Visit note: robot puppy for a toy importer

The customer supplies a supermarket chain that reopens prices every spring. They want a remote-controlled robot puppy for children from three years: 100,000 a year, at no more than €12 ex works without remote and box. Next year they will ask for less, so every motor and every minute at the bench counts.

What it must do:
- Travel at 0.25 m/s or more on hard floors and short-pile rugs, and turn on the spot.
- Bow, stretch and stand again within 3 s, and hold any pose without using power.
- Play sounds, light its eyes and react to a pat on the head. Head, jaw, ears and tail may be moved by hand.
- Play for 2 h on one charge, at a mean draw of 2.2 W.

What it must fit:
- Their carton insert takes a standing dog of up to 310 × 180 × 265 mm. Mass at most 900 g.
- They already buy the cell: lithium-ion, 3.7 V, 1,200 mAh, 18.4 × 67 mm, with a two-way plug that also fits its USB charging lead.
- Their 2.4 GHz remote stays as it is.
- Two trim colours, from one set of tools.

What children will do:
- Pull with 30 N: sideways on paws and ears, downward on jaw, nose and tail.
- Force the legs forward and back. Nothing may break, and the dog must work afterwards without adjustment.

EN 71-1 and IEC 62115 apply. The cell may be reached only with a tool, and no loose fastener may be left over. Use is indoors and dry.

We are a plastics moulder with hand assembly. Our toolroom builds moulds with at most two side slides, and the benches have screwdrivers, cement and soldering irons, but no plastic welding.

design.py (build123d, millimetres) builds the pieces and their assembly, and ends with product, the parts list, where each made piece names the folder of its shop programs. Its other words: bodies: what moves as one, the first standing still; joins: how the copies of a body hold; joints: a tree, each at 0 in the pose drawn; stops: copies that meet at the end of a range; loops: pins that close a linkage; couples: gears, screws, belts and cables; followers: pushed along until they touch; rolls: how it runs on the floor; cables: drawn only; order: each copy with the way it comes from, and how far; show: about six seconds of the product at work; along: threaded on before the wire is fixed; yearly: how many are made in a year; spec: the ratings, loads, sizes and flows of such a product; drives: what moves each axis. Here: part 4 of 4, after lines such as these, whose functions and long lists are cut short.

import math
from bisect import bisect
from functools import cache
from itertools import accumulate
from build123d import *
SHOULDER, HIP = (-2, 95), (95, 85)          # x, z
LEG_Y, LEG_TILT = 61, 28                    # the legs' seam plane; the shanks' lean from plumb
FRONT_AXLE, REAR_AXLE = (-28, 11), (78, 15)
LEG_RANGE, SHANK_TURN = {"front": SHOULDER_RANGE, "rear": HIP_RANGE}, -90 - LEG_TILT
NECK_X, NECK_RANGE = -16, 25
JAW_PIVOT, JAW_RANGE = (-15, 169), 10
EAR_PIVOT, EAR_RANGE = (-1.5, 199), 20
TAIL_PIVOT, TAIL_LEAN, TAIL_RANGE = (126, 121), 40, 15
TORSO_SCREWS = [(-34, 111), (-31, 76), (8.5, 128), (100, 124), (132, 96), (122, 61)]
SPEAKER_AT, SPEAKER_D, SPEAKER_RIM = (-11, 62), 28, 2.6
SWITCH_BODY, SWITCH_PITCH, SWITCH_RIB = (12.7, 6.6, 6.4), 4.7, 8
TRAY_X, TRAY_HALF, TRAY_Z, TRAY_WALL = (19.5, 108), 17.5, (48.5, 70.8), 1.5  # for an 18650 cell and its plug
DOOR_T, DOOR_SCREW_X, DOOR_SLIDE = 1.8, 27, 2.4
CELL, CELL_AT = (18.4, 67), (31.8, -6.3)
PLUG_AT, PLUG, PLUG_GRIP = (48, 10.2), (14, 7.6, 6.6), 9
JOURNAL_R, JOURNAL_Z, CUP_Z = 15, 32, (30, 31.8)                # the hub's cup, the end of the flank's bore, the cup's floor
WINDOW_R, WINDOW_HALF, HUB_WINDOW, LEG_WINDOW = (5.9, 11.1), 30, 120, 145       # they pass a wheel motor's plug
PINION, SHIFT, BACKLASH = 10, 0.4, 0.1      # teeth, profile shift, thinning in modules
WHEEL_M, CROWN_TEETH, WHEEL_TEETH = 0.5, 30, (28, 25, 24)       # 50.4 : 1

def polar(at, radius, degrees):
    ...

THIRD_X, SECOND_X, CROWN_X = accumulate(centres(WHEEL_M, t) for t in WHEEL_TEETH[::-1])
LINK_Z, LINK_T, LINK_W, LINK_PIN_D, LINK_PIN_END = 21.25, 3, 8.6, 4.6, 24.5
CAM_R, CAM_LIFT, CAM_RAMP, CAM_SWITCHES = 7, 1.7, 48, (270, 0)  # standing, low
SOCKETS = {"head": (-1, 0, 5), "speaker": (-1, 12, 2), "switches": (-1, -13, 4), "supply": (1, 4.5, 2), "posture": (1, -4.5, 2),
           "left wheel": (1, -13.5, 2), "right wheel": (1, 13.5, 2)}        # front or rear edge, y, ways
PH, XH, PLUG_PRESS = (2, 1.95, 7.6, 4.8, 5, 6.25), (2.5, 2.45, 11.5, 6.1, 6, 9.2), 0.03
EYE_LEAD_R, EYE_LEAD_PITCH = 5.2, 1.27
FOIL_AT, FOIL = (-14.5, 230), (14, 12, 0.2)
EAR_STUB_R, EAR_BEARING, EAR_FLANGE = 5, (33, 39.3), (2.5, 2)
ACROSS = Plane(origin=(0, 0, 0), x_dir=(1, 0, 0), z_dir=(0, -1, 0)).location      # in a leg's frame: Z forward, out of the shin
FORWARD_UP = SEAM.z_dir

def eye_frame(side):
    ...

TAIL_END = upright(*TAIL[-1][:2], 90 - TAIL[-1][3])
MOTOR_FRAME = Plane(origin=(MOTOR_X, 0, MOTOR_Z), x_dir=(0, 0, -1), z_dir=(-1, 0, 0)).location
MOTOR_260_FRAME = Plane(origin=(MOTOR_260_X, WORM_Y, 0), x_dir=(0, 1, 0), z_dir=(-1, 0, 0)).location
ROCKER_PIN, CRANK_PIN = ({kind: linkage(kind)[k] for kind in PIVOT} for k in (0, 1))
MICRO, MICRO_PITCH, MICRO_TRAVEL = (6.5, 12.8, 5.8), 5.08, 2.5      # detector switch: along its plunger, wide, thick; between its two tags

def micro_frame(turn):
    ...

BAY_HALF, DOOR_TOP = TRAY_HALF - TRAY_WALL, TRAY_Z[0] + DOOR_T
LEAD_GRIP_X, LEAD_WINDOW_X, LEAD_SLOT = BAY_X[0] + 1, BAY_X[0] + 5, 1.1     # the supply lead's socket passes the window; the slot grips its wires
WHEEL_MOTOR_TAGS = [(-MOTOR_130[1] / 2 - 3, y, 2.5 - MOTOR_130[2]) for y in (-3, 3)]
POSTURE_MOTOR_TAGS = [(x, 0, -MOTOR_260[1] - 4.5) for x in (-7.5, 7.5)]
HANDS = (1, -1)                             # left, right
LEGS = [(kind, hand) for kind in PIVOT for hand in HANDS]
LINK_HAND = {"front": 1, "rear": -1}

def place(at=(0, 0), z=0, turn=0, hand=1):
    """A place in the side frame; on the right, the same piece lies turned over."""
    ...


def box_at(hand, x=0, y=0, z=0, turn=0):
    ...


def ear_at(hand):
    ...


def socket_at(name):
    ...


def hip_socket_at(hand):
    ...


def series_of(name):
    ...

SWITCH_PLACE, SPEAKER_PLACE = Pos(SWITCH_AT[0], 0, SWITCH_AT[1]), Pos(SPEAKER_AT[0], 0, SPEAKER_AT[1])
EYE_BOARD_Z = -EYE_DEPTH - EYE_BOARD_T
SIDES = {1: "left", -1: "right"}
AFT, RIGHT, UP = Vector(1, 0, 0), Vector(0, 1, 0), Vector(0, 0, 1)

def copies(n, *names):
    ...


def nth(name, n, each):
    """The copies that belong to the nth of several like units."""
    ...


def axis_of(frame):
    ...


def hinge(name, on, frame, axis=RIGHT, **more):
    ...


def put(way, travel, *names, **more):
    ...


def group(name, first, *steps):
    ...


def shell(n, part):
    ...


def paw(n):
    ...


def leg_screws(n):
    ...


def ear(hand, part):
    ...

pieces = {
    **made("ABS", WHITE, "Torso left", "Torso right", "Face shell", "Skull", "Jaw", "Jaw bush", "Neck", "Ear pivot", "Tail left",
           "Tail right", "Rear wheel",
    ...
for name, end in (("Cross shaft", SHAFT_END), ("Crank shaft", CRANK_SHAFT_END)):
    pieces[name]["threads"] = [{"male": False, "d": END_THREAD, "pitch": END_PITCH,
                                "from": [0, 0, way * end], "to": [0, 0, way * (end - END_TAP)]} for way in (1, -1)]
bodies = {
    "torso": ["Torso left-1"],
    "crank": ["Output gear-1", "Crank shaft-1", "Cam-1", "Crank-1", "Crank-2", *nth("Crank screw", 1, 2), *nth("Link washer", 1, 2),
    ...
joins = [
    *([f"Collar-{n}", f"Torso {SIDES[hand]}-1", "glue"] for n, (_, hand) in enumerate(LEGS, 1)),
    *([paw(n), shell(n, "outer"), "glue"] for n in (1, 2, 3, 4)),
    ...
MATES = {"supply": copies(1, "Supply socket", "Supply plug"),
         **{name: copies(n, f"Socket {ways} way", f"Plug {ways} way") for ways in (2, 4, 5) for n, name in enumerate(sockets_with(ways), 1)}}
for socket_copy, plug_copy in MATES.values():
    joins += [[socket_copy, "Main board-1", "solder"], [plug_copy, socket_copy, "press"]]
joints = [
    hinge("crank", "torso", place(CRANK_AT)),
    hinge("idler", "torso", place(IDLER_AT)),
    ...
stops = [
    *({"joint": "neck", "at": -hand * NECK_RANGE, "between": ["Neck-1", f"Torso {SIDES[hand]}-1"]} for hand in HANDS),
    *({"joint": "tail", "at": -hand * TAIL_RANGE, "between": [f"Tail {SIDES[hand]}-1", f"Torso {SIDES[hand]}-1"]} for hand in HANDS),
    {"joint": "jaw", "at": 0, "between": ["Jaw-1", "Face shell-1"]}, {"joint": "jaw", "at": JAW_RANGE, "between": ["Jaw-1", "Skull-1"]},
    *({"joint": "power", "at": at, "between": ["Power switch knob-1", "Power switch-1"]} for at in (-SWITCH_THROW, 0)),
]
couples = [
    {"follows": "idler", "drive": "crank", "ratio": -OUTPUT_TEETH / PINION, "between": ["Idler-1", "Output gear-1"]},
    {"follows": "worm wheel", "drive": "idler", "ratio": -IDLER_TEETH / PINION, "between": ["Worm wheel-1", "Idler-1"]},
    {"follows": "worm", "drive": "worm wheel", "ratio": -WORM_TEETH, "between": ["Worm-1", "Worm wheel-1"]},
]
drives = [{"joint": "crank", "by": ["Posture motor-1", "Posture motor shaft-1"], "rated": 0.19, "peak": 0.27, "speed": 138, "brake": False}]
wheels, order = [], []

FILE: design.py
for n, hand in enumerate(HANDS, 1):
    name, out = SIDES[hand], -RIGHT * hand
    train = [f"{name} {part}" for part in ("wheel", "third gear", "second gear", "crown gear", "rotor")]
    gears = copies(n, "Axle gear", "Third gear", "Second gear", "Crown gear", "Motor pinion")
    bodies |= {train[0]: copies(n, "Rear axle", "Axle gear", "Rear wheel", "Tyre"),
               **{body: [gear] for body, gear in zip(train[1:4], gears[1:4])},
               train[4]: copies(n, "Wheel motor shaft", "Motor pinion"), f"{name} front wheel": [f"Front wheel-{n}"],
               f"{name} ear": [f"Ear pivot-{n}", *(ear(hand, part) for part in ("inner", "outer", "inlay"))]}
    joins += [[*copies(n, a, b), how] for a, b, how in (("Axle gear", "Rear axle", "press"), ("Rear wheel", "Rear axle", "press"),
                                                        ("Motor pinion", "Wheel motor shaft", "press"),
                                                        ("Tyre", "Rear wheel", "press"), ("Pupil", "Eye ring", "glue"))]
    joins += [[f"Hip socket-{n}", f"Posture case {name}-1", "glue"], [f"Hip plug-{n}", f"Hip socket-{n}", "press"]]
    joins += [[f"Eye ring-{n}", "Face shell-1", "glue"], [ear(hand, "inner"), f"Ear pivot-{n}", "glue"],
              *([ear(hand, part), ear(hand, "outer"), "glue"] for part in ("inner", "inlay"))]
    shaft = box_at(hand) * MOTOR_FRAME
    joints += [*(hinge(body, "hips", box_at(hand, x)) for body, x in zip(train, (0, THIRD_X, SECOND_X, CROWN_X))),
               hinge(train[4], "hips", shaft, axis_of(shaft)),
               hinge(f"{name} front wheel", "shoulders", place(FRONT_AXLE, LEG_Y, 0, hand)),
               hinge(f"{name} ear", "neck", place(EAR_PIVOT, EAR_BEARING[1], 0, hand), range=[-EAR_RANGE, EAR_RANGE], holds_by="hand")]
    stops += [{"joint": f"{name} ear", "at": at, "between": [f"Ear pivot-{n}", part]}
              for at, part in ((-EAR_RANGE, "Face shell-1"), (EAR_RANGE, "Skull-1"))]
    couples += [{"follows": train[k + 1], "drive": train[k], "ratio": ratio / PINION, "between": [gears[k + 1], gears[k]]}
                for k, ratio in enumerate([*(-t for t in WHEEL_TEETH[::-1]), hand * CROWN_TEETH])]
    drives += [{"joint": train[0], "by": copies(n, "Wheel motor", "Wheel motor shaft"), "rated": 0.025, "peak": 0.045, "speed": 1080,
                "brake": False}]
    wheels += [[train[0], f"Tyre-{n}"], [f"{name} front wheel", f"Front wheel-{n}"]]
    eye = axis_of(eye_frame(-hand))
    order += [
        group(f"{name} motor", copies(n, "Wheel motor", "Wheel motor shaft"), put(axis_of(shaft), 10, gears[4]),
              put(axis_of(shaft), 5, f"Wheel motor capacitor-{n}")),
        group(f"{name} axle", f"Rear axle-{n}", put(out, 8, gears[0])),
        group(f"{name} wheel", f"Rear wheel-{n}", put(out, 12, f"Tyre-{n}")),
        group(f"{name} wheel drive", f"Wheel case inner-{n}", put(out, 15, f"Short gear pin-{n}", *nth("Gear pin", n, 2)),
              *(put(out, 15, gear) for gear in gears[3:0:-1]),
              put(out, 25, f"@{name} axle"), put(out, 20, f"@{name} motor"), put(out, 15, f"Wheel case outer-{n}"),
              put(out, 15, *nth("Wheel case screw", n, 2)), put(-out, 12, f"@{name} wheel")),
        *(group(f"leg {k}", shell(k, "inner"), *(put(out, 30, part) for part in inside), put(out, 30, shell(k, "outer")),
                put(-out, 25, *leg_screws(k)),
                put(axis_of(place(turn=SHANK_TURN) * ACROSS), 10, paw(k)), put(-out, 25, f"Clutch plate-{k}"), put(-out, 25, f"Hub-{k}"))
          for k, inside in ((n, copies(n, "Front wheel pin", "Front wheel")), (n + 2, [f"@{name} wheel drive"]))),
        group(f"{name} eye", f"Eye ring-{n}", put(eye, 6, f"Pupil-{n}")),
        group(f"{name} ear", ear(hand, "outer"), put(axis_of(ear_at(hand)) * hand, 12, ear(hand, "inlay")),
              put(axis_of(ear_at(hand)) * -hand, 10, ear(hand, "inner"))),
        group(f"{name} flank", f"Torso {name}-1", put(out, 10, *(f"Collar-{k}" for k in (n, n + 2)))),
    ]


def plug_in(*names):
    """Each plug comes in from the open side, and is then pushed into its socket."""
    return [{"put": [MATES[name][1]], "path": [AFT * (8.5 if SOCKETS[name][0] > 0 else -5.5), RIGHT * 60]} for name in names]


order += [
    # The supply lead is made up beforehand with its socket, the switch and its plug; the socket is passed down through the tray's window
    group("tray", "Battery tray-1", put(-UP, 12, "Door insert-1"), put(-UP, 15, "Battery socket-1")),
    group("door", "Battery door-1", put(UP, 6, "Door retainer-1")),
    group("posture motor", ["Posture motor-1", "Posture motor shaft-1"], put(-AFT, 12, "Worm-1"), put(RIGHT, 15, "Posture motor capacitor-1")),
    group("crank shaft", "Crank shaft-1", put(RIGHT, 30, "Output gear-1")),
    group("board", "Main board-1", put(UP, 8, *(socket_copy for socket_copy, _ in MATES.values()))),
    group("posture drive", "Posture case left-1", put(RIGHT, 20, *nth("Long gear pin", 1, 2)), put(RIGHT, 20, "Idler-1"),
          put(RIGHT, 20, "Worm wheel-1"), put(RIGHT, 25, "@crank shaft"),
          put(RIGHT, 20, "@posture motor"), put(RIGHT, 25, "Posture case right-1"), put(RIGHT, 15, *nth("Posture case screw", 1, 4)),
          put(-RIGHT, 15, "Cam-1"),
          *(put(-RIGHT, 15, *copies(n, "Cam switch", "Cam switch plunger")) for n in (1, 2)),
          *(put(-RIGHT * hand, 80, part) for n, (kind, hand) in enumerate(LINK_HAND.items(), 1)
            for part in (*copies(n, "Crank", "Crank screw", "Cross shaft"), f"{kind.title()} rocker-1", f"{kind.title()} link-1",
                         *copies(n, "Link washer", "Link screw"), *copies(n + 2, "Link washer", "Link screw"))),
          *(put(-RIGHT * hand, 20, f"Hip socket-{n}") for n, hand in enumerate(HANDS, 1)),
          put(UP, 10, "@board"), put(UP, 10, *nth("Board screw", 1, 2)), *plug_in("left wheel", "posture", "right wheel", "switches")),
    # The head's lead is made up beforehand with both eye boards and the foil, which all go in from inside
    group("face", "Face shell-1", *(put(axis_of(eye_frame(-hand)), 15, f"@{SIDES[hand]} eye") for hand in HANDS),
          *(step for n, hand in enumerate(HANDS, 1) for inward in [-axis_of(eye_frame(-hand))]
            for step in ({"put": [f"Eye board-{n}"], "path": [inward * 20, FORWARD_UP * -40]}, put(inward, 10, f"Eye screw-{n}"))),
          put(FORWARD_UP, 12, "Nose-1"), put(-FORWARD_UP, 12, "Nose screw-1"),
          put(UP, 10, "Crown-1"), put(-UP, 10, "Touch foil-1")),
    group("head", "Skull-1", put(-UP, 12, "Neck-1"), put(UP, 12, *nth("Neck screw", 1, 2)), put(-UP, 6, "Neck O-ring-1"),
          put(FORWARD_UP, 45, "Jaw-1"),
          *(put(-RIGHT * hand, 10, f"{part}-{n}") for n, hand in enumerate(HANDS, 1) for part in ("Jaw O-ring", "Jaw bush", "Jaw screw")),
          put(FORWARD_UP, 15, *nth("Ear pivot", 1, 2)), put(FORWARD_UP, 60, "@face"), put(-FORWARD_UP, 45, *nth("Head screw", 1, 4))),
    group("tail", "Tail left-1", put(RIGHT, 12, "Tail right-1"), put(axis_of(place() * TAIL_END), 8, "Tail tip-1")),
    # The left flank lies in a nest, which also carries head and tail until the right flank is screwed on
    {"put": ["@left flank"]},
    put(RIGHT, 100, "@posture drive"), put(RIGHT, 30, "@tray"), put(RIGHT, 20, "Speaker-1"),
    put(RIGHT, 10, "Power switch-1", "Power switch knob-1"),
    put(RIGHT, 50, "@head"), put(RIGHT, 15, "@tail"),
    *plug_in("head", "speaker", "supply"),
    put(RIGHT, 60, "@right flank"), put(RIGHT, 45, *nth("Torso screw", 1, len(TORSO_SCREWS))),
    # A rear leg's lead hangs 60 mm out of its hub; it is plugged in through the flank's bore while the leg is held beside it
    *(put(-RIGHT * hand, 40, f"Hip plug-{n}") for n, hand in enumerate(HANDS, 1)),
    *(put(-RIGHT * hand, 40, part) for n, (_, hand) in enumerate(LEGS, 1)
      for part in (f"@leg {n}", *copies(n, "Clutch spring", "Clutch washer", "Clutch screw", "Shoulder inlay"))),
    *(put(axis_of(ear_at(hand)) * hand, 15, f"@{SIDES[hand]} ear") for hand in HANDS),
    # The socket is lifted out of its cradle, on its lead, to take the cell's plug
    put(-UP, 25, "Cell-1"), put(-UP, 10, "Battery plug-1", aside={"Battery socket-1": UP * -20}),
    {"put": ["@door"], "path": [AFT * -DOOR_SLIDE, UP * -10]}, put(-UP, 14, "Door screw-1"),
]


def lead(d, colour, *stations):
    """A wire through (body, point) stations; at each it runs from the one before to the one after."""
    points = [Vector(p) for _, p in stations]
    chords = [(b - a).normalized() for a, b in zip(points, points[1:])]
    ways = [(a + b).normalized() for a, b in zip(chords[:1] + chords, chords + chords[-1:])]
    return {"d": d, "finish": f"{colour} plastic", "through": [[on, p, way] for (on, _), p, way in zip(stations, points, ways)]}


def on(name, *points):
    return [(name, p) for p in points]


def into_plug(frame, y, series):
    return on("torso", *((frame * Pos(x, y * series[0], series[3] / 2)).position for x in (5, 1.8)))


def at_plug(name, way):
    """The last stretch of a wire into its way of a board's plug."""
    edge, _, ways = SOCKETS[name]
    return into_plug(socket_at(name), edge * (way - (ways - 1) / 2), series_of(name))


def beside(points, by):
    return [Vector(p) + Vector(by) for p in points]


# Rails: BAT, 3.7 V from the cell, 2.7 A at most, through a 3 A plug, the 5 A switch, a 3 A plug and a resettable 2 A fuse;
# +3V0, 0.2 A, from the board's regulator. At 2.7 A BAT sags by 0.8 V; the controller stops the motors when the cell falls to 3.5 V.
# BAT feeds two HR8833 drivers, which limit current, brake, and shut down when hot; two 26 AWG wires and 2 A plugs to each motor.
# Each wheel motor is held to 0.6 A, by way of its hip plug; the controller reads its shunt and switches it off after 1 s at that limit.
# The posture motor is held to 0.9 A, and is switched off if no cam switch changes for 3 s.
# A 100 nF capacitor is soldered across each motor's tags, with its two wires, and keeps the brushes' sparks off the leads.
# BAT feeds the speaker's push-pull amplifier (0.4 W, two wires) and the eye LEDs (four wires, three transistors).
# +3V0 feeds controller, memory, receiver and touch chip.
# Inputs: each cam switch by two wires, the touch foil by one. No encoder or stop button: the remote's stop key brakes every motor.
# The cell is unplugged and charged from its USB lead, outside the dog; its thermistor belongs to its own protection circuit.
cables = []
for k, (colour, s) in enumerate((("red", -1), ("black", 1))):
    y, z = PLUG_AT[1] + 1.25 * s, DOOR_TOP + PLUG[2] / 2
    end, back = CELL_AT[0] + CELL[1], PLUG_AT[0] + PLUG[0] + PLUG_GRIP
    round_the_cell = beside([(end, -4, 0), (end + 1, -3.8, 0), (end + 5.8, 2, 0), (end + 0.5, 8, 0)], (0, 0, DOOR_TOP + CELL[0] / 2 + s))
    cables += [lead(1.2, colour, *on("torso", *round_the_cell, (85, y, z + 1), (back + 3, y, z), (back, y, z)))]

    through_the_tray = [(LEAD_GRIP_X + 1.5 + 0.7 * s, PLUG_AT[1], TRAY_Z[1] + up) for up in (-9, -3, 1)]
    from_cell = on("torso", (PLUG_AT[0], y, z), (PLUG_AT[0] - 7, y, z), *through_the_tray)
    past_the_case = beside([(47, 12, 78), (68, 12, 76), (75, 12, 84), (74, 12, 108), (79, 13, 115), (88, 14, 117.5), (91.5, 8.5, 123)],
                           (0, 0.7 * s, 0))
    to_board = [*on("torso", *past_the_case), *at_plug("supply", 1 - k)]
    if colour == "black":
        cables += [lead(1.2, colour, *from_cell, *to_board)]
    else:
        into, out_of = ([(SWITCH_PLACE * Pos(x, 0, z)).position for z in (SWITCH_BODY[2] + 3, SWITCH_BODY[2] + 6)] for x in (SWITCH_PITCH, 0))
        cables += [lead(1.2, colour, *from_cell, *on("torso", (27, 8, 76), (16, 1, 73), *into[::-1])),
                   lead(1.2, colour, *on("torso", *out_of, (13, -2, 73), (30, 2, 76)), *to_board)]

    tag = (place() * MOTOR_260_FRAME * Pos(POSTURE_MOTOR_TAGS[k])).position
    route = beside([(110, -14.5, 113), (100, -14.5, 115), (91, -9, 121)], (0, 0, 0.7 * s))
    cables += [lead(1, colour, *on("torso", tag, tag + Vector(1, -4.5, 0), *route), *at_plug("posture", k))]

    tag = (SPEAKER_PLACE * Pos(10.3, 2.5 * s, SPEAKER_RIM + 0.8)).position
    route = beside([(8, 10, 85), (9, 12, 108), (9.5, 12, 120)], (0, 0.7 * s, 0))
    cables += [lead(0.8, colour, *on("torso", tag, tag + UP * 3, *route), *at_plug("speaker", k))]

    for hand in HANDS:
        tag = (box_at(hand) * MOTOR_FRAME * Pos(WHEEL_MOTOR_TAGS[k])).position
        # Round the chimney, through the windows of leg and hub, and in a slack loop to the hip plug
        through_hub = [place(polar(HIP, r + 0.6 * s, SHANK_TURN + turn), z, 0, hand).position
                       for r, turn, z in ((9, 65, LEG_Y + 12), (9, 105, LEG_Y + 8), (8.5, LEG_WINDOW, LEG_Y - 3), (8.5, LEG_WINDOW, LEG_Y - 12),
                                          (8.5, HUB_WINDOW, CUP_Z[1] + 3), (8.5, HUB_WINDOW, CUP_Z[0] - 1))]
        slack = beside([(112, -hand * 26, 72), (122, -hand * 22, 73), (123, -hand * 22, 83), (112, -hand * 26.5, 86)], (0, 0.6 * s, 0))
        cables += [lead(1, colour, *on("hips", tag, *through_hub), *on("torso", *slack), *into_plug(hip_socket_at(hand), s / 2, PH))]
        behind = [(hip_socket_at(hand) * Pos(x - PH[2], s * PH[0] / 2, z)).position for x, z in ((0, PH[3] / 2), (-4, PH[3] / 2 + 1.5), (-5, 9))]
        route = beside([(116, -hand * 11, 93), (109, -hand * 15.5, 110), (98, -hand * 15.8, 117), (91, -hand * 14, 122.5)], (0, 0, 0.7 * s))
        cables += [lead(1, colour, *on("torso", *behind, *route), *at_plug(f"{SIDES[hand]} wheel", k))]

    routes = ([(27, -11.5, 75), (16, -11.5, 77), (10, -11.5, 88), (9, -11.5, 120)],
              [(63, -12.5, 103 + 4 * k), (56, -12.5, 110 + 2 * k), (24, -12.5, 110), (11.5, -14, 113), (9, -14.5, 120)])
    for n, (turn, route) in enumerate(zip(CAM_SWITCHES, routes)):
        tags = [(place() * micro_frame(turn) * Pos(MICRO[0] + x, MICRO_PITCH * (k - 0.5) * (2 * n - 1), MICRO[2] / 2)).position for x in (3, 4)]
        cables += [lead(0.8, ("yellow", "black")[k], *on("torso", *tags, *beside(route, (0, 0.5 * s, 0))),
                        *at_plug("switches", 3 - 2 * n - k))]


def up_the_neck(way):
    """From a way of the head's plug to the top of the neck."""
    y = way - 2
    return [*at_plug("head", way)[::-1], *on("torso", (8, 1.6 * y, 119), (3, y, 110), (NECK_X + 6, y, 107), (NECK_X, y, 116)),
            *on("neck", (NECK_X, y, 138), (NECK_X, y, 153))]


def at_eye(hand, row, way):
    """The last stretch of a wire into its hole in an eye board."""
    return on("neck", *((eye_frame(-hand) * Pos((way - 1.5) * EYE_LEAD_PITCH, row * EYE_LEAD_R, EYE_BOARD_Z - z)).position for z in (5, 0)))


for way, colour in enumerate(("white", "red", "green", "blue")):
    cables += [lead(0.8, colour, *up_the_neck(way), *on("neck", (-27 + way, -5, 183)), *at_eye(1, -1, way)),
               lead(0.8, colour, *at_eye(1, 1, way)[::-1], *on("neck", (-37 + 1.2 * way, 0, 197 + way)), *at_eye(-1, 1, way))]
cables += [lead(0.8, "yellow", *up_the_neck(4), *on("neck", *((FOIL_AT[0], 0, FOIL_AT[1] - FOIL[2] - z) for z in (8, 0))))]

product = {
    "name": "Remote-controlled robot puppy",
    "yearly": 100000,
    "pieces": pieces,
    "bodies": bodies,
    "joins": joins,
    "joints": joints,
    "stops": stops,
    "loops": [{"between": [f"{kind} link", body], "at": place(ROCKER_PIN[kind], LINK_Z + LINK_T / 2, 0, hand).position, "axis": RIGHT}
              for (kind, hand), body in zip(LINK_HAND.items(), ("shoulders", "hips"))],
    "couples": couples,
    "followers": [{"joint": name, "between": [f"Cam switch plunger-{n}", "Cam-1"], "toward": -1}
                  for n, name in enumerate(("stand switch", "low switch"), 1)],
    "drives": drives,
    "rolls": {"along": -AFT, "wheels": wheels},
    "cables": cables,
    "order": order,
    "show": [{"light": True, "move": {"roll": 220}, "seconds": 1.2},
             {"move": {"crank": -120}, "seconds": 1.3},
             {"move": {"crank": 0}, "seconds": 1.3},
             {"move": {"neck": NECK_RANGE, "jaw": JAW_RANGE, "tail": TAIL_RANGE}, "seconds": 0.5},
             {"move": {"neck": -NECK_RANGE, "jaw": 0, "tail": -TAIL_RANGE}, "seconds": 0.8},
             {"move": {"neck": 0, "tail": 0, "left ear": EAR_RANGE, "right ear": EAR_RANGE}, "seconds": 0.5},
             {"move": {"roll": 0, "left ear": 0, "right ear": 0}, "seconds": 1.2}],
    "spec": {"size": [280, 160, 238], "grams": 780, "volts": 3.7, "watts": 2.2, "run_hours": 2,       # the mass is an estimate
             "loads": [{"on": copy, "newtons": 30, "way": way} for copy, way in       # a child's hand
                       ((paw(1), -RIGHT), (paw(3), -RIGHT), ("Jaw-1", -UP), ("Tail tip-1", -UP), ("Left ear inlay-1", -RIGHT), ("Nose-1", -UP))]},
}
